**Hand-over after the customer visit: 1:32 toy slurry tanker**

The customer sells farm toys and wants a vacuum slurry tanker to tow behind its toy tractors. Children hitch it, park it, and act out filling and spreading. It is played with dry and never holds water. Expect 50,000 a year at a middle price.

**Looks**
- It copies a single-axle machine of 5,000 to 7,000 litres on flotation tyres 1,230 mm high.
- It shows a vacuum pump, a suction hose and a rear spreader, in blue with yellow fittings.

**Size**
- With hose and spreader in place it fits a box 200 x 95 x 80 mm inside.
- It weighs no more than 80 g.

**Tractor hitch (fixed)**
- The pin is 3.2 mm in diameter and stands on a round plate, 8 mm across and 1.5 mm thick, that juts out behind the tractor. The plate's top is 15 to 20 mm above the floor, depending on the tractor.
- The tanker must pitch 20 degrees each way from level on the pin.
- Nothing but the tyres may touch the floor while towing.

**Play**
- Unhitched, it stands by itself and doesn't tip back.
- Small fingers can take the hose off and put it back, and can pull out the spreader to plug the hose in there. Neither should need more than 10 N.

**Strength**
- The hitch takes a 90 N pull, and 15 N downward when a child lifts the tanker with the tractor still on.
- Parked, it survives a child leaning on the crown of the tank with 100 N for a moment.
- EN 71 applies, for ages three and over.

**The maker**
The maker is a plastics toy moulder with a small metal shop and hand assembly. Its moulds can have one slide at most, and it has no paint line.

# The design

**What the child does to it**

Three loads matter. A 90 N pull and a 15 N downward load act at the hitch. The third is a 100 N lean on the crown of the tank, and it has three bad places. Straight above the axle, each wheel takes 50 N. On the turret, near the crown's front end, about 68 N goes to whatever holds up the nose. I enter 110 N there in the load list, to keep a tenth in hand. Behind the axle, the lean tips the toy back on to its rear end.

At 1:32 a 1,230 mm tyre becomes 38.5 mm. A tank 46 mm across and 110.5 mm long scales up to about 5,900 litres. A solid tank of that size would weigh nearly 190 g. A 1.5 mm shell weighs about 30 g, so the tank is hollow.

**Splitting the tank where its holes run**

The shell needs a seam. Top and bottom halves would put the seam at mid-height, but the two axle bearings would then need slides from the sides and the outlet one from the rear. That makes three slides, and the maker allows one.

Left and right halves solve this. The axle holes run in the direction of pull, and the turret, top pipe and outlet lie on the parting. Four 1.2 mm pins on the right half locate the left. The pin by the outlet enters a round socket. The other three enter slots that point at it, with 0.4 mm each way for unequal shrinkage.

**Hose hooks without a slide**

The hose hangs on the left wall in two hooks that wrap past its centre, so the inside of each hook is an undercut. Separate hooks would be two more small pieces to cement, on small joints that take every knock. Instead, fingers of the mould's core reach out through windows in the wall and form the hooks from inside.

A 1 mm side strip closes the windows. Its two forked tabs fit round the hooks' roots and back the hose. The strip lies in a recess over a 1 mm ledge. Each hook's mouth is 4.8 mm wide for a 5 mm hose.

**A drawbar for a leaning child**

The nose stands on a foot 22 mm ahead of the place where the drawbar meets the tank. The lean gives 68 N x 22.1 mm = 1,500 N·mm there.

A flat drawbar is the simplest. At x = -80, 13 mm wide and 2.2 mm thick, it would see 68 x 17.5 / 10.5 = 113 MPa, and ABS bears about 40. So two upright beams, 1.8 mm thick, stand on the floor and bring the depth to 10.3 mm. Counting only the beams' width over that depth, 1,500 / 64 = 23.4 MPa. Corners will run higher.

The beams end in a cradle cemented to the tank's front dome. Three 2.6 mm pegs enter the belly. Even with no cement they would carry the 90 N pull at 90 / 15.9 = 5.7 MPa in shear.

**Parked low, towed clear**

A folding leg would add a piece and a pivot, so the foot is fixed. A foot long enough to park the tank level would hold the eye 23 mm above the floor, over the tractor's plate, and would still stand on the floor when hitched. I make it 9 mm long and let the tanker park 6 degrees nose down, with the eye about 12 mm up. The lowest plate, at 15 mm, then lifts the foot by about 2.5 mm.

The eye has a 4 mm hole through 2.6 mm. Left straight, it would let a 3.2 mm pin lean only 15 degrees. Rounding both mouths by 0.9 mm gives 23.

The tank's middle is 19 mm ahead of the axle, which keeps weight on the foot.

**Wheels that cement won't hold**

The tyres are soft TPE and the hubs PP. Neither takes solvent cement well, so shape has to hold them. Each tyre is hollow between two beads. Its 19.1 mm bore snaps over a 22 mm ridge on the hub and settles on a 19.5 mm seat. The ridge stops it moving inward, and the ends of 18 ribs stop it moving outward. A solid tyre would have no room for the ridge.

The hubs press 7 mm on to a through axle of 2.5 mm steel wire, so both wheels turn together. The axle runs in holes of 2.8 mm at their narrowest. Spacers on the tank halves leave 0.8 mm of end float.

With 100 N above the axle and a wheel fully out, the wire sees 50 N x 8.5 mm / 1.53 mm³ = 277 MPa, against about 300 for drawn wire. That is too close for an assumed strength, and a lean off the middle adds to it. The wire must be bought to a higher stated yield, or the axle made thicker. The spacer's root sees 50 x 7.6 / 15.9 = 24 MPa.

**One outlet for spreader and hose**

The outlet's bore is 4.8 mm, so the soft 5 mm hose pushes in with a light squeeze. The spreader has a 4.55 mm stem in the same bore, with a key to keep its plate level. A plain push fit would loosen with wear. Instead the stem is slit into two prongs, which click 0.8 mm behind a baffle inside the tank. Ramps on both sides of the barbs let it go in and come out.

The hose's other end is a rigid pipe, so that the child has something to hold and the front hook something firm to carry.

**The dummy pump**

The pump sits astride the drawbar's beams, with two 1.6 mm lines rising to the turret. Pump and lines are one yellow moulding. A plug in the turret and two stays in the front dome hold the lines.

A child may pull a line sideways. In ABS, 90 N on the 8 mm of line above the pump would give 90 x 8 / 8 / 0.4 = 225 MPa, over five times what ABS bears, and the snapped line would leave a sharp stub. So the moulding is TPU of about 60 Shore D, which bends. The line draws out until its two ends share the pull, at about 90 / (2 x 2) = 23 MPa, against some 40 at break.

**Processes at 50,000 a year**

This volume pays for steel moulds, and colour in the resin replaces paint.

- **Tank halves, strip, chassis and pump:** injection-moulded, the pump in TPU and the rest in ABS. Both take solvent cement. The tank halves pull sideways and the chassis vertically, so its beams are open to the top. The pump parts on its middle plane, and one slide forms its saddle. All need draft and even walls.
- **Hubs and spreader:** injection-moulded PP, which is springy enough for prongs and press fits. The hub is hollowed from both sides to keep its walls even.
- **Tyres:** injection-moulded TPE, stripped warm off the core. The bore stretches by half to pass the 28.6 mm hollow.
- **Axle:** wire cut and pointed on a header, knurled at both ends, tumbled and zinc plated.
- **End pipe:** sawn from aluminium tube, with a turned spigot, then tumbled.
- **Hose:** bought 5 x 3 mm soft tube, cut to 108 mm.

**Order of assembly**

1. Lay the right tank half in a nest, cement its rim and close the left half on it.
2. Cement in the side strip.
3. Cement the chassis to the belly and front dome.
4. Set the pump on the drawbar, slide its plug and stays into the tank, and cement it.
5. Click in the spreader.
6. Push the tyres on the hubs from the back, treads pointing forward.
7. Press one wheel on the axle, thread the axle through the tank and press on the second wheel.
8. Push the hose on its pipe and clip both into the hooks.

**Check against the brief**

- **Scale:** met; 38.5 mm tyres and about 5,900 litres.
- **Looks:** met; blue tank and chassis, yellow pump, spreader and hubs, and a suction hose.
- **Box, 200 x 95 x 80 mm:** met; about 180 x 86 x 71 mm with hose and spreader.
- **Mass, 80 g:** estimated at 64 g; to be weighed.
- **Pitch, 20 degrees:** to be tested. The hole allows 23 on a 3.2 mm pin, but with the nose up the tractor's plate reaches the drawbar at about 20. If it touches sooner, the eye must stand further ahead.
- **Only tyres on the floor:** met; the foot clears by about 2.5 mm on the lowest plate.
- **Standing alone:** an estimated 16% of the weight is on the foot; to be tested.
- **Hose and spreader under 10 N:** to be tested. The spreader is estimated at 3 to 5 N.
- **90 N pull at the hitch:** met by calculation, at 90 / 9.6 = 9 MPa across the eye's sides; the cement is to be tested.
- **15 N down:** met by calculation, at about 17 MPa in the eye's neck.
- **100 N lean:** the drawbar and spacers pass by calculation. The axle isn't shown to pass until its wire or thickness is settled. The shell, its seam and the chassis's cement are to be tested. A lean behind the axle is missed: it tips the toy back on to its hose and spreader. From the crown's rear end, about 90 N lands on the nozzle 12 mm behind the outlet, and the spreader's stem sees 90 x 12 / 9.2 = 117 MPa, where PP bears about 30. The tank needs a rear stop that meets the floor first, and then a test.
- **EN 71:** to be tested.
- **Middle price:** not costed.
- **One slide, no paint:** met.

Some weak spots remain. The spreader and end pipe come off well below 90 N and are small parts, which the age grade has to cover. The pump's thin lines stretch under 90 N sideways and may stay bent; whether they and their cement hold is to be tested. The front hook overlaps the rigid pipe by only about 0.2 mm, so it is more a cradle than a catch. A deeper wrap would strain the hook's root.

design.py (build123d, millimetres) builds the pieces and their assembly, and ends with product, the parts list, where each made piece names the folder of its shop programs. Its other words: bodies: what moves as one, the first standing still; joins: how the copies of a body hold; joints: a tree, each at 0 in the pose drawn; after: joints that move first; holds_by: the pair that keeps a setting, or hand, or load; loose: taken away before the rest moves; flexible: thin and springy; stops: copies that meet at the end of a range; rolls: how it runs on the floor; order: each copy with the way it comes from, and how far; show: about six seconds of the product at work; comes_out: pulls right out; along: threaded on before the wire is fixed; limbs: a latch, tab or flap that bends as part of its piece; yearly: how many are made in a year; spec: the ratings, loads, sizes and flows of such a product.

FILE: design.py
"""Toy vacuum slurry tanker, 1:32. Frame pieces are drawn level, with the axle's middle as origin and the rear at +x."""
from functools import cache
from math import atan2, cos, degrees, radians, sin

from build123d import *


DRAFT, LEAST_DRAFT, PLAY, EDGE_R = 1, 0.6, 0.1, 0.4
SLIP = 0.25  # clearance where one moulding drops into another
NOSE_DOWN = 6  # degrees, parked on its foot

# Wheels
TYRE_D, TYRE_W, TYRE_Y, SHOULDER_R, BEAD_R = 38.5, 17.5, 31.7, 6, 1.2
LUGS, LUG_H, LUG_ROOT = 30, 0.7, 11
LUG_PLAN = ((3.3, -2), (4.6, -2), (4.6, 3.4), (0.9, 7), (-1.8, 9), (-4, 9), (-1.4, 6.7), (3.3, 2.4))
TYRE_BORE, HOLLOW_D, HOLLOW_W, HOLLOW_R = 19.1, 28.6, 12.8, 2  # hollow between two beads, which are stretched 2% on the rim
RIM_D, RIM_W, RIM_Y, RIM_STEP, DISH_D, DISH_DEPTH = 19.5, 1, 8, 2, 15, 7
HUB_CAP_D, HUB_CAP_H, NUTS, NUT_AF, NUT_H, NUT_CIRCLE = 2.4, 4, 6, 1.3, 0.9, 4.6
RIDGE_D, RIDGE_Y, RIDGE_T = 22, HOLLOW_W / 2 - PLAY, 1  # snaps in behind the tyre's outer bead
FLUTES, FLUTE_W, FLUTE_LEAD = 18, 1, 0.7  # ribs that lead the outer bead up to the ridge; their ends stop the inner bead
HUB_BACK, HUB_BOSS_D, HUB_BOSS_Y = 8.4, 6, 7.7
AXLE_D, AXLE_HOLE, AXLE_GRIP, AXLE_CHAMFER, HUB_BORE, END_FLOAT = 2.5, 2.8, 7, 0.3, 2.46, 0.8
SPACER_D, SPACER_Y = 5.6, TYRE_Y - HUB_BOSS_Y - END_FLOAT / 2
AXLE_L = 2 * (TYRE_Y - HUB_BOSS_Y + AXLE_GRIP)

# Tank
WALL = 1.5
TANK_R, TANK_Z, TANK_FRONT, TANK_REAR, CROWN_R, KNUCKLE_R = 23, 24.5, -74.2, 36.3, 100, 5
SEAM_W, SEAM_DEPTH = 0.15, 0.25
FLANGE_X, FLANGE_T, FLANGE_R, LIP_L, LIP_H = 28.6, 1.5, 24.4, 1, 0.3
STRAP_Z, STRAP_W, STRAP_PROUD, STRAP_END = 6.5, 2.6, 0.6, 15
HINGE_FRONT, HINGE_REAR, HINGE_Y, HINGE_R = 24.2, 33.6, 24.6, 1.2
LATCH_Y, LATCH_Z, LATCH_L = 20.5, 44, 7.5
OUTLET_X, OUTLET_Z, OUTLET_D, OUTLET_BORE, OUTLET_STEP_D, OUTLET_STEP_L = 38.6, 7.8, 6.8, 4.8, 7.6, 1.8  # takes the spreader, or the hose's free end
OUTLET_L, KEYWAY_W, KEYWAY_TOP = 6, 1.6, 3.1
BAFFLE_DEPTH, BAFFLE_T, BAFFLE_TOP, BAFFLE_HOLE = 14, 1.2, 12, 3.8  # a rib behind the outlet that the spreader clicks into
TURRET_X, TURRET_D, TURRET_TOP, CAP_D, CAP_T, CAP_RISE = -60.5, 8.8, 53, 9.8, 1.6, 0.2
PIPE_D, PIPE_Y, PIPE_Z, PIPE_END, PIPE_BEND = 3.4, 0.8, 48.8, 16, 2.4
COLLAR_XS, COLLAR_D, COLLAR_L = (-39, 2), 4.1, 4.6
BEARER_L, BEARER_Y, BEARER_LOW, BEARER_HIGH, BEARER_R = 9, 16, -4.8, 11, 2
STRIP_FRONT, STRIP_REAR, STRIP_GAP, STRIP_LOW, STRIP_HIGH = -64, 24.6, 1.4, 33.3, 39.2
STRIP_T, LEDGE = 1, 1
TAB_W, TAB_LOW = 6, 27.2  # two tabs of the strip close the wall behind the hose
HOOK_XS, HOOK_TIP_D, HOOK_ROOT_D, HOOK_SLOPE, HOOK_ARM = (-42.4, -14.2), 1.8, 3.4, 8, 5
HOOK_WRAP = 38  # degrees past centre, which leaves a mouth 0.2 narrower than hose and pipe
HOOK_PAD_L, HOOK_PAD_T = 8, 2.5  # the wall is thicker behind each hook
RIB_X, RIB_W, RIB_L, RIB_PROUD = -6.3, 1, 5, 0.5
BRAKE_LEVER = ((-56.8, 18.4), (-54.8, 11.2), (-51.2, 11.6), (-55, 18.4))
DOWELS = [(x, TANK_Z + z) for x in (20, -48) for z in (-20.7, 20.7)]  # the first, by the outlet, is the datum
DOWEL_D, DOWEL_L, DOWEL_BOSS_D, SOCKET_BOSS_D = 1.2, 2.4, 2, 3.6
SOCKET_D, SOCKET_DEPTH, SOCKET_SLOT_L = DOWEL_D + PLAY, 4.5, 2

# Chassis
DECK_LOW, DECK_TOP, RAIL_Y, RAIL_W = 0.2, 2.4, 6, 2.5
DRAWBAR = ((-69, RAIL_Y), (-75, 9.5), (-77, 9.5), (-80, 6.5))
NOSE_X, NOSE_L, NOSE_Y = -101.5, 3, 3
BEAM_T, BEAM_TOP, BEAM_KNEE = 1.8, 10.5, -91  # two beams carry the nose back to the tank
CRADLE_X, CRADLE_L, CRADLE_Y, CRADLE_TOP = -75.4, 8, 7, 13  # cemented to the front dome
HITCH_X, HITCH_Z, HITCH_T, HITCH_D = -106.6, 4.2, 2.6, 8
HITCH_HOLE, HITCH_FLARE = 4, 0.9
FOOT_X, FOOT_D = -97.5, 2.4
FOOT_ROOT_D = 3.8
FOOT_Z = -(TYRE_D / 2 + (FOOT_X - FOOT_D / 2 + EDGE_R) * sin(radians(NOSE_DOWN))) / cos(radians(NOSE_DOWN))
PEG_XS, PEG_D, PEG_L = (-60, -35, -10), 2.6, 3.6

# Hose
HOSE_D, HOSE_BORE, HOSE_X, HOSE_ANGLE = 5, 3, -32.7, 17
HOSE_LEAD, HOSE_BEND_R, HOSE_BEND, HOSE_TAIL, HOSE_SWING = 11.5, 128, 30, 29.5, 34.5
HOSE_L = HOSE_LEAD + HOSE_BEND_R * radians(HOSE_BEND) + HOSE_TAIL
END_PIPE_D, END_PIPE_L = HOSE_D, 49
END_PIPE_BORE, SPIGOT_D, SPIGOT_L = 2, 3.2, 6
SPIGOT_TIP_D, SPIGOT_BARB_D, SPIGOT_BARB_L, SPIGOT_CONE_L = 2.8, 3.7, 2, 1.6
HOOK_R = (HOSE_D + PLAY) / 2
HOSE_REACH = TANK_R + HOOK_R
HOSE_Y, HOSE_Z = -HOSE_REACH * cos(radians(HOSE_ANGLE)), TANK_Z + HOSE_REACH * sin(radians(HOSE_ANGLE))

# Pump
LINE_D, LINES = 1.6, ((-87.4, 50.7, 17), (-82.2, 48.5, 11))  # riser's x, top z, bend radius
UNION_L, UNION_W, UNION_H = 1.8, 3, 4
PLUG_D, PLUG_Z, PLUG_DEPTH = 2.6, 49.6, 3.5  # cemented into the turret
STAY_X, STAY_ZS = -88.5, (29, 37)  # two stays clip the lines to the front dome
PUMP_X, SADDLE_L, SADDLE_T, SADDLE_FOOT_Y = -84, 13, 1.6, 6.2  # its saddle straddles the drawbar's beams
PUMP_Z, PUMP_D, PUMP_L, STUB_D, STUB_L = 15.6, 3.6, 12, 2.4, 3
FINS, FIN_D, FIN_T, FIN_PITCH = 4, 8.4, 1.6, 2.6

# Spreader, from the middle of the outlet's face
STEM_D, PRONG_D, SLIT_W, SLIT_FROM = OUTLET_BORE - SLIP, BAFFLE_HOLE - SLIP, 2, 4.5
CATCH, BARB_L, BARB_BACK = 0.8, 1.4, 0.7  # overlap behind the baffle, and the lengths of lead-in and return ramp
BARB_H = CATCH + SLIP / 2
TIP_RELIEF = 0.25  # the slit opens out under each lead-in, so that the tips don't meet before the barbs clear the baffle
KEY_OUT, KEY_W, KEY_TOP = 0.8, KEYWAY_W - SLIP, KEYWAY_TOP - PLAY
NECK_END_D, NECK_L, NECK_DROP = 3.6, 4.8, 1.4
VALVE, VALVE_Y, VALVE_R = ((0.4, -3.1), (6.6, -6.2), (8.4, -1.8), (5.6, 1), (2.4, -1)), 3.4, 1.9
VALVE_CORE_D = 1.8  # cored from the far side
VALVE_BOSS, VALVE_BOSS_D, VALVE_BOSS_H = (5, -3.2), 2.8, 0.7
GATE, GATE_Y = ((3.6, 0), (6.6, -2.8), (11.6, -4), (12.5, 4), (6.4, 1.7)), 2.1
HANDLE_AT, HANDLE_D, HANDLE_L = (12, 3.8), 2.1, 18
NOZZLE, NOZZLE_D, NOZZLE_RING_D, NOZZLE_RING_L = ((5, -2.8), (11.5, -5), (18, -1.9)), 3.8, 4.4, 1.2
PLATE_X, PLATE_Z, PLATE_L, PLATE_W, PLATE_T = 14.9, 0.6, 9.7, 15.6, 1.7
STRUT_Z, STRUT_END, STRUT_D = 1.2, 18, 1.8

ON_BASE, UNDER_TOP = (Align.CENTER, Align.CENTER, Align.MIN), (Align.CENTER, Align.CENTER, Align.MAX)
ON_LINE, FROM_END = (Align.CENTER, Align.MIN), (Align.MIN, Align.CENTER)
TANK_AXIS, TURRET_AXIS = Axis((0, 0, TANK_Z), (1, 0, 0)), Axis((TURRET_X, 0, 0), (0, 0, 1))
TURRET_PLANE = Plane.XZ.shift_origin((TURRET_X, 0, 0))


@cache
def barrel(inset=0.0):
    """The tank's cylinder with its two dished ends, so far inside the skin."""
    with BuildPart() as body:
        with BuildSketch(Plane.XY.offset(TANK_Z)) as plan:
            Rectangle(4 * CROWN_R, 2 * (TANK_R - inset))
            for x in (TANK_FRONT + CROWN_R, TANK_REAR - CROWN_R):
                with Locations((x, 0)):
                    Circle(CROWN_R - inset, mode=Mode.INTERSECT)
            fillet([v for v in plan.vertices() if abs(v.Y) > 1], KNUCKLE_R - inset)
            split(bisect_by=Plane.XZ)
        revolve(axis=TANK_AXIS)
    return body.part


@cache
def vessel(inset=0.0):
    """Barrel, turret and the left side's axle bearer, so far inside the skin."""
    with BuildPart() as body:
        add(barrel(inset))
        with BuildSketch(TURRET_PLANE):
            r, top = TURRET_D / 2 - inset, TURRET_TOP - inset
            Polygon((0, TANK_Z), (r, TANK_Z), (r, top - CAP_RISE), (0, top), align=None)
        revolve(axis=TURRET_AXIS)
        with BuildSketch(Plane.XZ):
            with Locations((0, (BEARER_LOW + BEARER_HIGH) / 2)):
                RectangleRounded(BEARER_L - 2 * inset, BEARER_HIGH - BEARER_LOW - 2 * inset, BEARER_R - inset)
        extrude(amount=BEARER_Y - inset, taper=DRAFT)
    return body.part


def wall_band(front, rear, low, high, outer, inner):
    """A band of the left wall between two heights and two radii."""
    with BuildPart() as band:
        with BuildSketch(Plane.YZ.offset(front)):
            with Locations((0, TANK_Z)):
                Circle(outer)
                Circle(inner, mode=Mode.SUBTRACT)
            with Locations((0, low)):
                Rectangle(outer, high - low, align=(Align.MAX, Align.MIN), mode=Mode.INTERSECT)
        extrude(amount=rear - front)
    return band.part


def door_straps(hinged):
    """Two straps across the door. They stand off at the hinge, and sink into the dome on the other side."""
    middle = (TANK_REAR + STRAP_PROUD, 0)
    with BuildPart() as straps:
        with BuildSketch(Plane.XY.offset(TANK_Z)) as plan:
            with BuildLine():
                if hinged:
                    face = RadiusArc((HINGE_REAR, -HINGE_Y), middle, -CROWN_R)
                    Polyline(face @ 0, (HINGE_FRONT, -HINGE_Y), (HINGE_FRONT - 1, 0), middle)
                else:
                    face = RadiusArc((TANK_REAR - WALL, -STRAP_END), middle, -CROWN_R * 0.6)
                    Polyline(face @ 0, (FLANGE_X, -STRAP_END), (FLANGE_X, 0), middle)
            make_face()
            if hinged:
                fillet(plan.vertices().sort_by_distance(face @ 0)[0], HINGE_R)
            with Locations((FLANGE_X + FLANGE_T / 2, -HINGE_Y)):  # the hinge's joint line
                Circle(SEAM_W, mode=Mode.SUBTRACT)
        extrude(amount=2 * STRAP_Z, both=True)
        with BuildSketch(Plane.XZ):
            with Locations([(TANK_REAR, TANK_Z + z) for z in (-STRAP_Z, STRAP_Z)]):
                Rectangle(2 * TANK_R, STRAP_W)
        extrude(amount=HINGE_Y + 1, taper=LEAST_DRAFT, mode=Mode.INTERSECT)
    return straps.part


def tank_holes(grown=0.0):
    """The keyed outlet, and holes for the pump's plug and stays, the chassis pegs and the axle."""
    with BuildPart() as holes:
        with Locations(Plane.YZ):
            with Locations((0, OUTLET_Z, OUTLET_X - OUTLET_L / 2)):
                Cylinder(OUTLET_BORE / 2 + grown, OUTLET_L + WALL)
            with Locations((0, OUTLET_Z, OUTLET_X - BAFFLE_DEPTH)):
                Cylinder(BAFFLE_HOLE / 2 + grown, 4 * BAFFLE_T)
            with Locations((0, PLUG_Z, TURRET_X - (TURRET_D - WALL) / 2), *[(0, z, TANK_FRONT + WALL) for z in STAY_ZS]):
                Cylinder((PLUG_D + SLIP) / 2 + grown, 3 * WALL)
        with Locations((OUTLET_X, 0, OUTLET_Z)):  # keyway, open to the top at its mouth
            Box(2 * OUTLET_L, KEYWAY_W + 2 * grown, KEYWAY_TOP + grown, align=ON_BASE)
            Box(2 * (OUTLET_STEP_L - SLIP + grown), KEYWAY_W + 2 * grown, OUTLET_D, align=ON_BASE)
        with Locations([(x, 0, TANK_Z - TANK_R + WALL / 2) for x in PEG_XS]):
            Cylinder((PEG_D + SLIP) / 2 + grown, 2 * WALL)
        with BuildSketch(Plane.XZ.offset(SPACER_Y)):
            Circle(AXLE_HOLE / 2 + grown)
        extrude(amount=BEARER_Y - SPACER_Y - WALL - 2 * PLAY, taper=-LEAST_DRAFT)
    return holes.part


def tank_half(hinged, boss_d):
    """What both halves share, drawn on the left of the seam."""
    with BuildPart() as half:
        add(vessel())
        with BuildSketch(Plane.XY.offset(TANK_Z)) as rim:  # the door's rim, and the lip behind it
            with Locations((FLANGE_X, TANK_R - 1)):
                Trapezoid(FLANGE_T + 0.3, FLANGE_R - TANK_R + 1, 85, align=ON_LINE)
                fillet(rim.vertices().group_by(Axis.Y)[-1], 0.3)
                with Locations((LIP_L, 0)):
                    Trapezoid(FLANGE_T + 0.6, LIP_H + 1, 75, align=ON_LINE)
        revolve(axis=TANK_AXIS)
        add(door_straps(hinged))
        with BuildSketch(Plane.XY.offset(OUTLET_Z)):  # stepped outlet boss
            with Locations((OUTLET_X - OUTLET_L / 2, 0)):
                Trapezoid(OUTLET_L + 0.1, OUTLET_D / 2, 88, align=ON_LINE)
            with Locations((OUTLET_X - (OUTLET_L + OUTLET_STEP_L) / 2, 0)):
                Trapezoid(OUTLET_L - OUTLET_STEP_L, OUTLET_STEP_D / 2, 88, align=ON_LINE)
        revolve(axis=Axis((0, 0, OUTLET_Z), (1, 0, 0)))
        with BuildSketch(TURRET_PLANE):  # the turret's cap
            low = TURRET_TOP - CAP_T
            Polygon((0, low - CAP_RISE), (CAP_D / 2, low), (CAP_D / 2, TURRET_TOP), (0, TURRET_TOP + CAP_RISE), align=None)
        revolve(axis=TURRET_AXIS)
        with BuildSketch(Plane.XZ.offset(BEARER_Y)):  # wheel spacer
            Circle(SPACER_D / 2)
        extrude(amount=SPACER_Y - BEARER_Y, taper=DRAFT)
        split(bisect_by=Plane.XZ)
        seam = half.faces().filter_by(Plane.XZ).sort_by(Axis.Y)[-1]  # a fine rebate along the seam
        rebate = offset(seam, 1, mode=Mode.PRIVATE) - offset(seam, -SEAM_DEPTH, mode=Mode.PRIVATE)
        extrude(rebate, amount=SEAM_W, dir=(0, -1, 0), mode=Mode.SUBTRACT)
        with BuildLine(Plane.XZ.offset(PIPE_Y)) as run:  # top pipe and its collars
            FilletPolyline((TURRET_X, PIPE_Z), (PIPE_END, PIPE_Z), (PIPE_END, PIPE_Z - PIPE_D), radius=PIPE_BEND)
        with BuildSketch(Plane.YZ.offset(TURRET_X)):
            with Locations((-PIPE_Y, PIPE_Z)):
                Circle(PIPE_D / 2)
        sweep(path=run.line)
        with BuildSketch(Plane.XZ.offset(PIPE_Y)):
            with Locations([(x, PIPE_Z) for x in COLLAR_XS]):
                Trapezoid(COLLAR_L, COLLAR_D / 2, 75, align=ON_LINE)
        revolve(axis=Axis((0, -PIPE_Y, PIPE_Z), (1, 0, 0)))
        split(bisect_by=Plane.XZ)
        add(vessel(WALL), mode=Mode.SUBTRACT)
        with BuildSketch(Plane.XZ):  # dowel bosses, and the baffle behind the outlet
            with Locations(DOWELS):
                Circle(boss_d / 2)
            with Locations((OUTLET_X - BAFFLE_DEPTH, 0)):
                Rectangle(BAFFLE_T, BAFFLE_TOP, align=(Align.MAX, Align.MIN))
        add(extrude(amount=TANK_R, taper=-LEAST_DRAFT, mode=Mode.PRIVATE) & barrel(WALL / 2))
        add(tank_holes(), mode=Mode.SUBTRACT)
    return half.part


def hook_sections(count=14):
    """Plane and diameter of a hook's round sections, from its tip, round the hose, to its thicker root."""
    with BuildLine(Plane.YZ) as seat:
        lean = HOSE_ANGLE + HOOK_WRAP
        bow = CenterArc((HOSE_Y, HOSE_Z), HOOK_R, 180 - lean, 90 + lean - HOOK_SLOPE)
        PolarLine(bow @ 1, HOOK_ARM, -HOOK_SLOPE)
    line = seat.wire()
    ends = (0, 1) if (line @ 0).Z > (line @ 1).Z else (1, 0)
    sections = []
    for k in range(count):
        share = k / (count - 1)
        u, d = abs(ends[0] - share), HOOK_TIP_D + (HOOK_ROOT_D - HOOK_TIP_D) * min(1.25 * share, 1)
        along = (line % u) * (ends[1] - ends[0])
        sections.append((Plane(line @ u + along.cross(Vector(d / 2, 0, 0)), x_dir=along.cross(Vector(1, 0, 0)), z_dir=-along), d))
    return sections


def hose_hook():
    with BuildPart() as hook:
        for plane, d in hook_sections():
            with BuildSketch(plane):
                Circle(d / 2)
        loft()
        fillet(hook.faces().sort_by(SortBy.AREA)[0].edges(), HOOK_TIP_D / 2 - 2 * PLAY)
    return hook.part


def hook_windows():
    # A window behind the hose lets the core form the inside of each hook; the side strip closes it
    middle = [(plane.origin.Y, plane.origin.Z) for plane, _ in hook_sections()]
    tip, root = middle[0], middle[-1]
    top, back = tip[1] + HOOK_TIP_D / 2 + PLAY, 7 - TANK_R
    with BuildPart() as window:
        with BuildSketch(Plane.YZ):
            with BuildLine():
                Spline(middle)
                Polyline(tip, (tip[0], top), (back, top + 2 * PLAY), (back, root[1] - PLAY), root)
            make_face()
        extrude(amount=HOOK_ROOT_D, both=True)
        with BuildSketch(Plane.XZ.offset(HOSE_D - HOSE_Y)):
            with Locations((0, HOSE_Z)):
                Rectangle(HOOK_ROOT_D + PLAY, 3 * HOSE_D)
        extrude(amount=-TANK_R, taper=-2 * DRAFT, mode=Mode.INTERSECT)
    return [Pos(x, 0, 0) * window.part for x in HOOK_XS]


def dowel_sockets(grown=0.0):
    """One round socket, and three slots that point at it and take up the halves' unequal shrinkage."""
    x0, z0 = DOWELS[0]
    with BuildPart() as sockets:
        with BuildSketch(Plane.XZ):
            with Locations((x0, z0)):
                Circle(SOCKET_D / 2 + grown)
            for x, z in DOWELS[1:]:
                with Locations((x, z)):
                    SlotOverall(SOCKET_SLOT_L + 2 * grown, SOCKET_D + 2 * grown, rotation=degrees(atan2(z - z0, x - x0)))
        extrude(amount=SOCKET_DEPTH + grown, taper=LEAST_DRAFT)
    return sockets.part


def make_left_tank():
    """With the door's hinge, the hose hooks and a recess for the side strip."""
    rear = STRIP_REAR + STRIP_GAP
    with BuildPart() as tank:
        add(tank_half(hinged=True, boss_d=SOCKET_BOSS_D))
        add(wall_band(STRIP_FRONT - WALL, rear + WALL, STRIP_LOW - LEDGE, STRIP_HIGH + WALL, TANK_R - WALL / 2, TANK_R - STRIP_T - LEDGE))
        add(wall_band(STRIP_FRONT, rear, STRIP_LOW, STRIP_HIGH, TANK_R + PLAY, TANK_R - STRIP_T), mode=Mode.SUBTRACT)
        add(wall_band(STRIP_REAR - LEDGE, rear, STRIP_LOW + LEDGE, STRIP_HIGH - LEDGE, TANK_R, TANK_R - 2 * WALL), mode=Mode.SUBTRACT)  # the slot at its rear end
        for x in HOOK_XS:
            add(wall_band(x - HOOK_PAD_L / 2, x + HOOK_PAD_L / 2, TANK_Z - WALL, STRIP_LOW - LEDGE / 2, TANK_R - LEDGE, TANK_R - HOOK_PAD_T))
            add(wall_band(x - TAB_W / 2, x + TAB_W / 2, TAB_LOW, STRIP_LOW + PLAY, TANK_R + PLAY, TANK_R - STRIP_T), mode=Mode.SUBTRACT)
        add(hook_windows(), mode=Mode.SUBTRACT)
        with Locations([(x, 0, 0) for x in HOOK_XS]):
            add(hose_hook() - barrel(HOOK_PAD_T - 2 * PLAY))
        with BuildSketch(Plane.XZ):  # dummy brake lever and level rod, in relief
            Polygon(*BRAKE_LEVER, align=None)
            with Locations((RIB_X, TANK_Z)):
                SlotOverall(RIB_L, RIB_W, rotation=90)
        add((extrude(amount=2 * TANK_R, mode=Mode.PRIVATE) & barrel(-RIB_PROUD)) - barrel(WALL / 2))
        add(dowel_sockets(), mode=Mode.SUBTRACT)
    return tank.part

def make_right_tank():
    with BuildPart() as tank:
        add(mirror(tank_half(hinged=False, boss_d=DOWEL_BOSS_D), Plane.XZ, mode=Mode.PRIVATE))
        with BuildSketch(Plane.YZ.offset(FLANGE_X)) as lug:  # the door's latch
            Polygon((LATCH_Y - LATCH_L, LATCH_Z + 0.2), (LATCH_Y, LATCH_Z - LATCH_L - 1), (LATCH_Y, LATCH_Z), align=None)
            fillet(lug.vertices().group_by(Axis.X)[-1].sort_by(Axis.Y)[-1], 0.6)
        extrude(amount=FLANGE_T / 2 - PLAY, both=True, taper=DRAFT)
        with Locations([Plane.XZ.shift_origin((x, 0, z)) for x, z in DOWELS]):
            Cone(DOWEL_D / 2, (DOWEL_D - PLAY) / 2, DOWEL_L, align=ON_BASE)
    return tank.part

def make_side_strip():
    """Its two forked tabs locate it on the hooks' roots, and back the hose."""
    skin, tab = (TANK_R, TANK_R - STRIP_T), (TAB_W - SLIP) / 2
    with BuildPart() as strip:
        add(wall_band(STRIP_FRONT + SLIP, STRIP_REAR, STRIP_LOW + SLIP / 2, STRIP_HIGH - SLIP / 2, *skin))
        for x in HOOK_XS:
            add(wall_band(x - tab, x + tab, TAB_LOW + SLIP / 2, STRIP_LOW + LEDGE, *skin))
        with BuildSketch(Plane.XZ):
            with Locations([(x, TAB_LOW + SLIP) for x in HOOK_XS]):
                Circle(HOOK_ROOT_D / 2 + SLIP)
        extrude(amount=TANK_R, mode=Mode.SUBTRACT)
    return strip.part


def make_chassis():
    rear, eye_top = -BEARER_L / 2 - SLIP, HITCH_Z + HITCH_T
    with BuildPart() as chassis:
        with BuildSketch(Plane.XY.offset(DECK_LOW)):  # rails, outriggers and the drawbar's floor
            Polygon((rear, 0), (rear, RAIL_Y), *DRAWBAR, (NOSE_X, NOSE_Y + 2 * PLAY), (NOSE_X, 0), align=None)
            mirror(about=Plane.XZ)
            for x0, x1 in zip(PEG_XS, PEG_XS[1:]):
                with Locations(((x0 + x1) / 2, 0)):
                    RectangleRounded(x1 - x0 - 2 * PEG_D, 2 * (RAIL_Y - RAIL_W), WALL, mode=Mode.SUBTRACT)
        extrude(amount=DECK_TOP - DECK_LOW, taper=DRAFT)
        with BuildSketch(Plane.XY.offset(DECK_TOP)):  # beams, closed at the nose
            with Locations((NOSE_X + PLAY, 0)):
                Rectangle(CRADLE_X + WALL - NOSE_X, 2 * NOSE_Y, align=FROM_END)
            with Locations((NOSE_X + NOSE_L, 0)):
                Rectangle(CRADLE_X + WALL - NOSE_X, 2 * (NOSE_Y - BEAM_T), align=FROM_END, mode=Mode.SUBTRACT)
        extrude(amount=BEAM_TOP - DECK_TOP, taper=LEAST_DRAFT)
        with BuildSketch(Plane.XZ):  # they slope down to the eye
            Polygon((NOSE_X, eye_top), (BEAM_KNEE, BEAM_TOP), (NOSE_X, BEAM_TOP), align=None)
        extrude(amount=NOSE_Y, both=True, mode=Mode.SUBTRACT)
        with BuildSketch(Plane.XY.offset(DECK_TOP)):  # cradle round the tank's front end
            with Locations((CRADLE_X, 0)):
                Trapezoid(2 * CRADLE_Y, CRADLE_L, 80, rotation=-90, align=ON_LINE)
        extrude(amount=CRADLE_TOP - DECK_TOP, taper=DRAFT)
        add(barrel(), mode=Mode.SUBTRACT)
        with BuildPart() as eye:  # hitch eye, flared at both mouths
            with BuildSketch(Plane.XY.offset(HITCH_Z)):
                with Locations((HITCH_X, 0)):
                    Circle(HITCH_D / 2)
                    Rectangle(NOSE_X + NOSE_L / 2 - HITCH_X, 2 * (NOSE_Y - PLAY), align=FROM_END)
            extrude(amount=HITCH_T)
            fillet(eye.faces().sort_by(Axis.Z)[-1].edges(), EDGE_R)
            with Locations((HITCH_X, 0, HITCH_Z)):
                Hole(HITCH_HOLE / 2)
            fillet(eye.edges(Select.LAST).filter_by(GeomType.CIRCLE), HITCH_FLARE)
        with Locations([(x, 0, DECK_LOW) for x in PEG_XS]):
            Cone(PEG_D / 2, (PEG_D - PLAY) / 2, PEG_L, align=ON_BASE)
        with Locations((FOOT_X, 0, FOOT_Z)):  # parking foot
            Cone(FOOT_D / 2, FOOT_ROOT_D / 2, DECK_LOW - FOOT_Z, align=ON_BASE)
        fillet(chassis.edges(Select.LAST).filter_by(GeomType.CIRCLE), EDGE_R)
    return chassis.part


def saddle_room():
    """Where the drawbar's beams pass under the pump."""
    with BuildPart() as room:
        with BuildSketch(Plane.XY.offset(BEAM_TOP)):
            with Locations((PUMP_X, 0)):
                Rectangle(SADDLE_L + 2, 2 * NOSE_Y + PLAY)
        extrude(amount=-3 * BEAM_TOP, taper=-LEAST_DRAFT)
    return room.part


def make_pump():
    """Dummy vane pump on the drawbar, with its two lines to the turret."""
    union_x = TURRET_X - (CAP_D + UNION_L) / 2 - SLIP
    with BuildPart() as pump:
        for height, half_width in ((BEAM_TOP + SADDLE_T - DECK_TOP, NOSE_Y + PLAY + SADDLE_T), (SADDLE_T, SADDLE_FOOT_Y)):  # saddle and its feet
            with BuildSketch(Plane.XZ):
                with Locations((PUMP_X, DECK_TOP)):
                    Rectangle(SADDLE_L, height, align=ON_LINE)
            extrude(amount=half_width, both=True, taper=LEAST_DRAFT)
        add(saddle_room(), mode=Mode.SUBTRACT)
        with BuildSketch(Plane.XY.offset(PUMP_Z)):  # finned casing and drive stub
            with Locations((PUMP_X, 0)):
                Trapezoid(PUMP_L, PUMP_D / 2, 85, align=ON_LINE)
                with GridLocations(FIN_PITCH, 0, FINS, 1):
                    Trapezoid(FIN_T, FIN_D / 2, 88, align=ON_LINE)
                Rectangle(PUMP_L / 2 + STUB_L, STUB_D / 2, align=(Align.MAX, Align.MIN))
        revolve(axis=Axis((0, 0, PUMP_Z), (1, 0, 0)))
        for x, z, r in LINES:
            with BuildLine(Plane.XZ) as line:
                FilletPolyline((x, PUMP_Z), (x, z), (union_x, z), radius=r)
            with BuildSketch(Plane.XY.offset(PUMP_Z)):
                with Locations((x, 0)):
                    Circle(LINE_D / 2)
            sweep(path=line.line)
        with BuildSketch(Plane.XZ):  # union
            with Locations((union_x, PLUG_Z)):
                RectangleRounded(UNION_L, UNION_H, 0.4)
        extrude(amount=UNION_W / 2, both=True)
        for x, z, wall_x in ((union_x, PLUG_Z, TURRET_X - TURRET_D / 2), *[(STAY_X, z, TANK_FRONT) for z in STAY_ZS]):  # plug and stays
            with Locations(Plane.YZ.shift_origin((0, 0, z)).offset(x)):
                Cylinder(PLUG_D / 2, wall_x + PLUG_DEPTH - x, align=ON_BASE)
    return pump.part


def make_spreader():
    """Dummy valve and splash plate in one piece. It clicks into the outlet, and pulls out to make room for the hose: an accessory for ages three and over."""
    crest = BAFFLE_DEPTH + BAFFLE_T + BARB_BACK - PLAY
    with BuildPart() as spreader:
        with Locations(Plane.YZ):  # stem, with a shoulder before the baffle and two barbs behind it
            Cylinder(STEM_D / 2, BAFFLE_DEPTH - PLAY / 2, align=UNDER_TOP)
            Cylinder(PRONG_D / 2, crest, align=UNDER_TOP)
            with Locations([(0, up, -crest) for up in (-BARB_H, BARB_H)]):
                Cone(PRONG_D / 2, PRONG_D / 2 - BARB_H - PLAY, BARB_BACK, align=ON_BASE)
                Cone(PRONG_D / 2 - BARB_H - PLAY, PRONG_D / 2, BARB_L, align=UNDER_TOP)
        with BuildSketch(Plane.XZ):  # a slit makes two springy prongs of its end
            with Locations((-SLIT_FROM, 0)):
                SlotOverall(2 * BAFFLE_DEPTH, SLIT_W, align=(Align.MAX, Align.CENTER))
            tip, mouth = -crest - BARB_L, SLIT_W / 2 + TIP_RELIEF
            Polygon((-crest, -SLIT_W / 2), (-crest, SLIT_W / 2), (tip, mouth), (tip, -mouth), align=None)
        extrude(amount=STEM_D, both=True, mode=Mode.SUBTRACT)
        with BuildSketch(Plane.XZ):  # key
            Polygon((-SLIT_FROM, 0), (KEY_OUT + 1, 0), (KEY_OUT - 1, KEY_TOP), (-SLIT_FROM, KEY_TOP), align=None)
        extrude(amount=KEY_W / 2, both=True)
        for x, z, d in ((0, 0, STEM_D), (NECK_L, -NECK_DROP, NECK_END_D)):  # neck
            with BuildSketch(Plane.YZ.shift_origin((0, 0, z)).offset(x)):
                Circle(d / 2)
        loft()
        for corners, half_width in ((VALVE, VALVE_Y), (GATE, GATE_Y)):  # valve body and gate housing
            with BuildSketch(Plane.XZ) as side:
                Polygon(*corners, align=None)
                fillet(side.vertices().sort_by(Axis.Y)[0], VALVE_R)
            block = extrude(amount=half_width, both=True, taper=DRAFT, mode=Mode.PRIVATE)
            add(block.fillet(EDGE_R, block.faces().filter_by(Plane.XZ).edges()))
        for at, d, half_width in ((VALVE_BOSS, VALVE_BOSS_D, VALVE_Y + VALVE_BOSS_H), (HANDLE_AT, HANDLE_D, HANDLE_L / 2)):  # side bosses, cross lever
            with BuildSketch(Plane.XZ):
                with Locations(at):
                    Circle(d / 2)
            rod = extrude(amount=half_width, both=True, taper=LEAST_DRAFT, mode=Mode.PRIVATE)
            add(rod.fillet(EDGE_R, rod.faces().filter_by(Plane.XZ).edges()))
        with BuildLine(Plane.XZ) as bend:  # nozzle, bent up under the plate
            ThreePointArc(*NOZZLE)
        with BuildSketch(Plane(bend.line @ 0, z_dir=bend.line % 0)):
            Circle(NOZZLE_D / 2)
        sweep(path=bend.line)
        with Locations(Plane(bend.line @ 0.25, z_dir=bend.line % 0.25)):
            Cylinder(NOZZLE_RING_D / 2, NOZZLE_RING_L)
        with BuildPart() as plate:  # splash plate
            with BuildSketch(Plane.XY.offset(PLATE_Z)):
                with Locations((PLATE_X + 1, 0)):
                    Ellipse(PLATE_L - 1, PLATE_W / 2)
            extrude(amount=2 * PLATE_T, both=True)
            with BuildSketch(Plane.XZ):
                with Locations((PLATE_X, PLATE_Z)):
                    Rectangle(2 * PLATE_L, PLATE_T, align=(Align.MIN, Align.MAX))
            extrude(amount=PLATE_W, both=True, taper=LEAST_DRAFT, mode=Mode.INTERSECT)
            fillet(plate.edges().filter_by(GeomType.LINE, reverse=True), EDGE_R)
        with Locations(Plane.YZ.shift_origin((0, 0, STRUT_Z)).offset(NOZZLE[1][0])):  # strut
            Cylinder(STRUT_D / 2, STRUT_END - NOZZLE[1][0], align=ON_BASE)
        with BuildSketch(Plane.XZ):
            with Locations(VALVE_BOSS):
                Circle(VALVE_CORE_D / 2)
        extrude(amount=-2 * VALVE_Y, taper=-DRAFT, mode=Mode.SUBTRACT)
    return spreader.part


def make_axle():
    # About z. The diamond knurl at each end rises to about 2.66: it passes the bearings, and the hub closes round its teeth. Drawn plain
    with BuildPart() as axle:
        Cylinder(AXLE_D / 2, AXLE_L)
        chamfer(axle.edges().filter_by(GeomType.CIRCLE), AXLE_CHAMFER)
    return axle.part


def make_hub():
    """About z, with the dish toward +z and the tyre's middle at z = 0."""
    floor, back, step = RIM_Y - DISH_DEPTH, -HUB_BOSS_Y, RIM_Y - RIM_STEP
    rim, dish, ridge = RIM_D / 2, DISH_D / 2, RIDGE_D / 2
    with BuildPart() as hub:
        with BuildSketch(Plane.XZ) as section:  # rim with its lead-in and ridge, and the stepped dish
            Polygon((0, floor - WALL), (rim - WALL - 0.3, floor - WALL), (rim - WALL - 0.1, -HUB_BACK), (rim - 0.5, -HUB_BACK), (rim - 0.15, 0.6 - HUB_BACK),
                    (rim, RIDGE_Y - RIDGE_T - 0.5), (ridge, RIDGE_Y - RIDGE_T), (ridge, RIDGE_Y), (rim, RIDGE_Y), (rim, RIM_Y),
                    (rim - RIM_W, RIM_Y), (dish + 0.7, step), (dish, step), (dish - 0.4, floor), (0, floor), align=None)
            fillet(section.vertices().group_by(Axis.Y)[-1] + [v for v in section.vertices() if v.X > 1 and floor - WALL - PLAY < v.Y < floor + PLAY], EDGE_R)
        revolve(axis=Axis.Z)
        with BuildSketch(Plane.XY.offset(RIDGE_Y - RIDGE_T / 2)):
            with PolarLocations(rim, FLUTES):
                Rectangle(2 * (ridge - rim - PLAY), FLUTE_W + 2 * PLAY)
        extrude(amount=RIDGE_T / 2 - 2 * RIDGE_Y, taper=LEAST_DRAFT)
        with BuildSketch(Plane.XZ):  # the ribs' lead-in
            Polygon((ridge - FLUTE_LEAD, -RIDGE_Y), (ridge, -RIDGE_Y), (ridge, 2 * FLUTE_LEAD - RIDGE_Y), align=None)
        revolve(axis=Axis.Z, mode=Mode.SUBTRACT)
        with Locations((0, 0, floor)):  # centre cap and wheel nuts
            Cone(HUB_BOSS_D / 2, HUB_BOSS_D / 2 - 0.4, NUT_H, align=ON_BASE)
            Cone(HUB_CAP_D / 2 + 0.2, HUB_CAP_D / 2, HUB_CAP_H, align=ON_BASE)
        fillet(hub.edges(Select.LAST).sort_by(Axis.Z)[-1], 0.5)
        with BuildSketch(Plane.XY.offset(floor)):
            with PolarLocations(NUT_CIRCLE, NUTS):
                RegularPolygon(NUT_AF / 2, 6, major_radius=False)
        extrude(amount=NUT_H)
        with Locations((0, 0, back)):  # boss, with a blind bore for the axle
            Cone(HUB_BOSS_D / 2 - PLAY, HUB_BOSS_D / 2, floor - WALL - back, align=ON_BASE)
        with Locations(Plane((0, 0, back), z_dir=(0, 0, -1))):
            CounterSinkHole(HUB_BORE / 2, HUB_BORE / 2 + AXLE_CHAMFER, AXLE_GRIP, 60)
    return hub.part


def tyre_section(crown_r, width):
    """Crowned tread, round shoulders and beads."""
    with BuildSketch(Plane.XZ) as section:
        Circle(crown_r)
        with Locations((TYRE_BORE / 2, 0)):
            Rectangle(crown_r, width, align=(Align.MIN, Align.CENTER), mode=Mode.INTERSECT)
        fillet([v for v in section.vertices() if v.X > LUG_ROOT and abs(v.Y) > 1], SHOULDER_R)
        fillet(section.vertices().group_by(Axis.X)[0], BEAD_R)
    return section.sketch


def make_tyre():
    """About z. Both sides are alike, so that one moulding serves both wheels with its tread pointing forward."""
    with BuildPart() as lug:
        revolve(tyre_section(TYRE_D / 2, TYRE_W - 2 * PLAY), Axis.Z)
        with BuildSketch(Plane.YZ.offset(LUG_ROOT)):
            Polygon(*LUG_PLAN, align=None)
        extrude(amount=TYRE_D / 2, mode=Mode.INTERSECT)
    facing = mirror(lug.part, Plane.XY).rotate(Axis.Z, 180 / LUGS)
    with BuildPart() as tyre:
        revolve(tyre_section(TYRE_D / 2 - LUG_H, TYRE_W), Axis.Z)
        with PolarLocations(0, LUGS):
            add([lug.part, facing])
        with BuildSketch(Plane.XZ) as hollow:
            Rectangle(HOLLOW_D / 2, HOLLOW_W, align=FROM_END)
            fillet(hollow.vertices().group_by(Axis.X)[-1], HOLLOW_R)
        revolve(axis=Axis.Z, mode=Mode.SUBTRACT)
    return tyre.part


def make_hose():
    """Stock soft tube, drawn as it hangs from the hooks with the curve that it keeps from the reel."""
    with BuildPart() as hose:
        with BuildLine(Plane.XZ) as path:
            lead = Line((0, 0), (HOSE_LEAD, 0))
            bend = JernArc(lead @ 1, lead % 1, HOSE_BEND_R, -HOSE_BEND)
            PolarLine(bend @ 1, HOSE_TAIL, -HOSE_BEND)
        with BuildSketch(Plane.YZ):
            Circle(HOSE_D / 2)
            Circle(HOSE_BORE / 2, mode=Mode.SUBTRACT)
        sweep(path=path.line)
    return hose.part


def make_end_pipe():
    """About z, with the spigot's shoulder at z = 0."""
    with BuildPart() as pipe:
        Cylinder(END_PIPE_D / 2, END_PIPE_L, align=UNDER_TOP)
        Cylinder(SPIGOT_D / 2, SPIGOT_L - SPIGOT_BARB_L, align=ON_BASE)
        with Locations((0, 0, SPIGOT_L - SPIGOT_CONE_L)):  # barb
            Cylinder(SPIGOT_BARB_D / 2, SPIGOT_BARB_L - SPIGOT_CONE_L, align=UNDER_TOP)
            Cone(SPIGOT_BARB_D / 2, SPIGOT_TIP_D / 2, SPIGOT_CONE_L, align=ON_BASE)
        Hole(END_PIPE_BORE / 2)
    return pipe.part


AXLE_AT = (0, 0, TYRE_D / 2)
TILT = Rot(0, -NOSE_DOWN, 0)
PARKED = Pos(AXLE_AT) * TILT
LEFT_WHEEL, RIGHT_WHEEL = (Pos(AXLE_AT) * Pos(0, s * TYRE_Y, 0) * Rot(-s * 90, 0, 0) for s in (-1, 1))
HOSE_PLACE, OUTLET_PLACE = PARKED * Pos(HOSE_X, HOSE_Y, HOSE_Z), PARKED * Pos(OUTLET_X, 0, OUTLET_Z)

if __name__ == "__main__":
    hub, tyre = make_hub(), make_tyre()
    assembly = Compound(children=[
        PARKED * make_left_tank(),  # Left tank half-1
        PARKED * make_right_tank(),  # Right tank half-1
        PARKED * make_side_strip(),  # Side strip-1
        PARKED * make_chassis(),  # Chassis-1
        PARKED * make_pump(),  # Pump-1
        OUTLET_PLACE * make_spreader(),  # Spreader-1
        Location(AXLE_AT, (90, 0, 0)) * make_axle(),  # Axle-1
        LEFT_WHEEL * hub,  # Hub-1
        RIGHT_WHEEL * hub,  # Hub-2
        LEFT_WHEEL * tyre,  # Tyre-1
        RIGHT_WHEEL * Rot(180, 0, 0) * tyre,  # Tyre-2
        HOSE_PLACE * Rot(-HOSE_SWING, 0, 0) * make_hose(),  # Hose-1
        HOSE_PLACE * Rot(0, 90, 0) * make_end_pipe(),  # End pipe-1
    ])


def way(x, y, z):
    """A direction of the level frame, as parked."""
    return list((TILT * Pos(x, y, z)).position)


def point(x, y, z):
    """A point of the level frame, as parked."""
    return list((PARKED * Pos(x, y, z)).position)


BLUE, YELLOW = "#1d5ba6 plastic", "#eeb52b plastic"
LEFT, RIGHT = [0, -1, 0], [0, 1, 0]
HITCH_AT = point(HITCH_X - HITCH_HOLE / 2, 0, HITCH_Z + HITCH_T / 2)
LIFT = way(0, sin(radians(HOSE_ANGLE)), cos(radians(HOSE_ANGLE)))
PRONGS, PRONG_ROOT = {"upper prong": 1, "lower prong": -1}, -SLIT_FROM - SLIT_W / 2
HOOK_FLEX, PRONG_FLEX = 2.5, 4.8  # degrees that hook and prongs are bent aside as the pipe and the barbs pass
FLEXED = {"front hook": HOOK_FLEX, **dict.fromkeys(PRONGS, PRONG_FLEX)}

product = {
    "name": "Toy slurry tanker",
    "yearly": 50000,
    "pieces": {
        "Left tank half": {"folder": "left_tank", "material": "ABS", "finish": BLUE},
        "Right tank half": {"folder": "right_tank", "material": "ABS", "finish": BLUE},
        "Side strip": {"folder": "side_strip", "material": "ABS", "finish": BLUE},
        "Chassis": {"folder": "chassis", "material": "ABS", "finish": BLUE},
        "Pump": {"folder": "pump", "material": "TPU", "finish": YELLOW},
        "Spreader": {"folder": "spreader", "material": "PP", "finish": YELLOW},
        "Axle": {"folder": "axle", "material": "cold-heading steel C10C", "finish": "zinc steel"},
        "Hub": {"folder": "hub", "material": "PP", "finish": YELLOW},
        "Tyre": {"folder": "tyre", "material": "TPE", "finish": "black rubber"},
        "Hose": {"bought": f"soft tube {HOSE_D} x {HOSE_BORE}, {HOSE_L:.0f} long", "material": "TPE", "finish": "black rubber", "flexible": True},
        "End pipe": {"folder": "end_pipe", "material": "aluminium 6061-T6", "finish": "aluminium"},
    },
    "bodies": {"frame": [], "wheels": ["Axle-1", "Hub-1", "Hub-2", "Tyre-1", "Tyre-2"], "hose": ["Hose-1", "End pipe-1"], "spreader": ["Spreader-1"]},
    "joins": [
        ["Left tank half-1", "Right tank half-1", "glue"], ["Side strip-1", "Left tank half-1", "glue"],
        ["Chassis-1", "Left tank half-1", "glue"], ["Chassis-1", "Right tank half-1", "glue"],
        ["Pump-1", "Chassis-1", "glue"], ["Pump-1", "Left tank half-1", "glue"], ["Pump-1", "Right tank half-1", "glue"],
        ["Hub-1", "Axle-1", "press"], ["Hub-2", "Axle-1", "press"], ["Tyre-1", "Hub-1", "snap"], ["Tyre-2", "Hub-2", "snap"],
        ["Hose-1", "End pipe-1", "press"],  # stretched over a barb; the hose is drawn unstretched
    ],

    "joints": [
        {"name": "wheels", "type": "hinge", "on": "frame", "moves": "wheels", "at": AXLE_AT, "axis": RIGHT},
        {"name": "hose", "type": "slide", "on": "frame", "moves": "hose", "at": list(HOSE_PLACE.position), "axis": LIFT, "range": [0, 30], "loose": True, "after": {"front hook": HOOK_FLEX},
         "holds_by": ["End pipe-1", "Left tank half-1"]},  # clipped in both hooks; once out of them it is free in the hand
        {"name": "spreader", "type": "slide", "on": "frame", "moves": "spreader", "at": list(OUTLET_PLACE.position), "axis": way(1, 0, 0), "range": [0, 20], "comes_out": True,
         "after": dict.fromkeys(PRONGS, PRONG_FLEX), "holds_by": ["upper prong", "Left tank half-1"]},  # a detent, which a pull on the cross lever overcomes
    ],
    "stops": [{"joint": "spreader", "at": 0, "between": ["Spreader-1", "Left tank half-1"]}],
    "limbs": [
        *[{"name": name, "of": "Spreader-1", "box": [[-2 * BAFFLE_DEPTH, -STEM_D, min(0, up * STEM_D)], [PRONG_ROOT, STEM_D, max(0, up * STEM_D)]],
           "at": point(OUTLET_X + PRONG_ROOT, 0, OUTLET_Z + up * (STEM_D + SLIT_W) / 4), "axis": [0, -up, 0], "range": [0, PRONG_FLEX]} for name, up in PRONGS.items()],
        {"name": "front hook", "of": "Left tank half-1", "box": [[HOOK_XS[0] - HOOK_ROOT_D, -2 * TANK_R, TANK_Z], [HOOK_XS[0] + HOOK_ROOT_D, -TANK_R - SLIP, STRIP_HIGH]],
         "at": point(HOOK_XS[0], -TANK_R - SLIP, TAB_LOW + SLIP), "axis": way(1, 0, 0), "range": [0, HOOK_FLEX]},
    ],
    "rolls": {"along": [-1, 0, 0], "wheels": [["wheels", "Tyre-1"], ["wheels", "Tyre-2"]]},

    "order": [
        {"put": ["Right tank half-1"]},
        {"put": ["Left tank half-1"], "from": LEFT, "travel": 20},
        {"put": ["Side strip-1"], "path": [way(0, -2 * STRIP_T, 2 * SLIP), way(0, 0, 20)]},
        {"put": ["Chassis-1"], "from": way(0, 0, -1), "travel": 20},
        {"put": ["Pump-1"], "path": [way(-2 * PLUG_DEPTH, 0, 0), way(0, 0, 60)]},
        {"put": ["Spreader-1"], "from": way(1, 0, 0), "travel": 20},
        {"group": "left wheel", "steps": [{"put": ["Hub-1"]}, {"put": ["Tyre-1"], "from": RIGHT, "travel": 25}, {"put": ["Axle-1"], "from": RIGHT, "travel": 20}]},
        {"put": ["@left wheel"], "from": LEFT, "travel": 70},
        {"group": "right wheel", "steps": [{"put": ["Hub-2"]}, {"put": ["Tyre-2"], "from": LEFT, "travel": 25}]},
        {"put": ["@right wheel"], "from": RIGHT, "travel": 20},
        {"group": "suction hose", "steps": [{"put": ["End pipe-1"]}, {"put": ["Hose-1"], "from": way(1, 0, 0), "travel": 15}]},
        {"put": ["@suction hose"], "from": LIFT, "travel": 60},
    ],
    "show": [
        {"move": {"roll": 130}, "seconds": 2}, {"move": FLEXED, "seconds": 0.1}, {"move": {"hose": 25, "spreader": 18}, "seconds": 1.2},
        {"move": {"hose": 0, "spreader": 0}, "seconds": 1.2}, {"move": dict.fromkeys(FLEXED, 0), "seconds": 0.1}, {"move": {"roll": 0}, "seconds": 1.8},
    ],
    "spec": {"loads": [
        {"on": "Chassis-1", "newtons": 90, "way": way(-1, 0, 0), "at": HITCH_AT},  # the usual pull test of a toy, on the hitch eye
        {"on": "Chassis-1", "newtons": 15, "way": way(0, 0, -1), "at": HITCH_AT},  # the tanker is lifted while it is hitched
        {"on": "Left tank half-1", "newtons": 110, "way": [0, 0, -1], "at": point(TURRET_X, -WALL, TURRET_TOP)},  # a child leans for a moment on the parked toy
    ]},
}
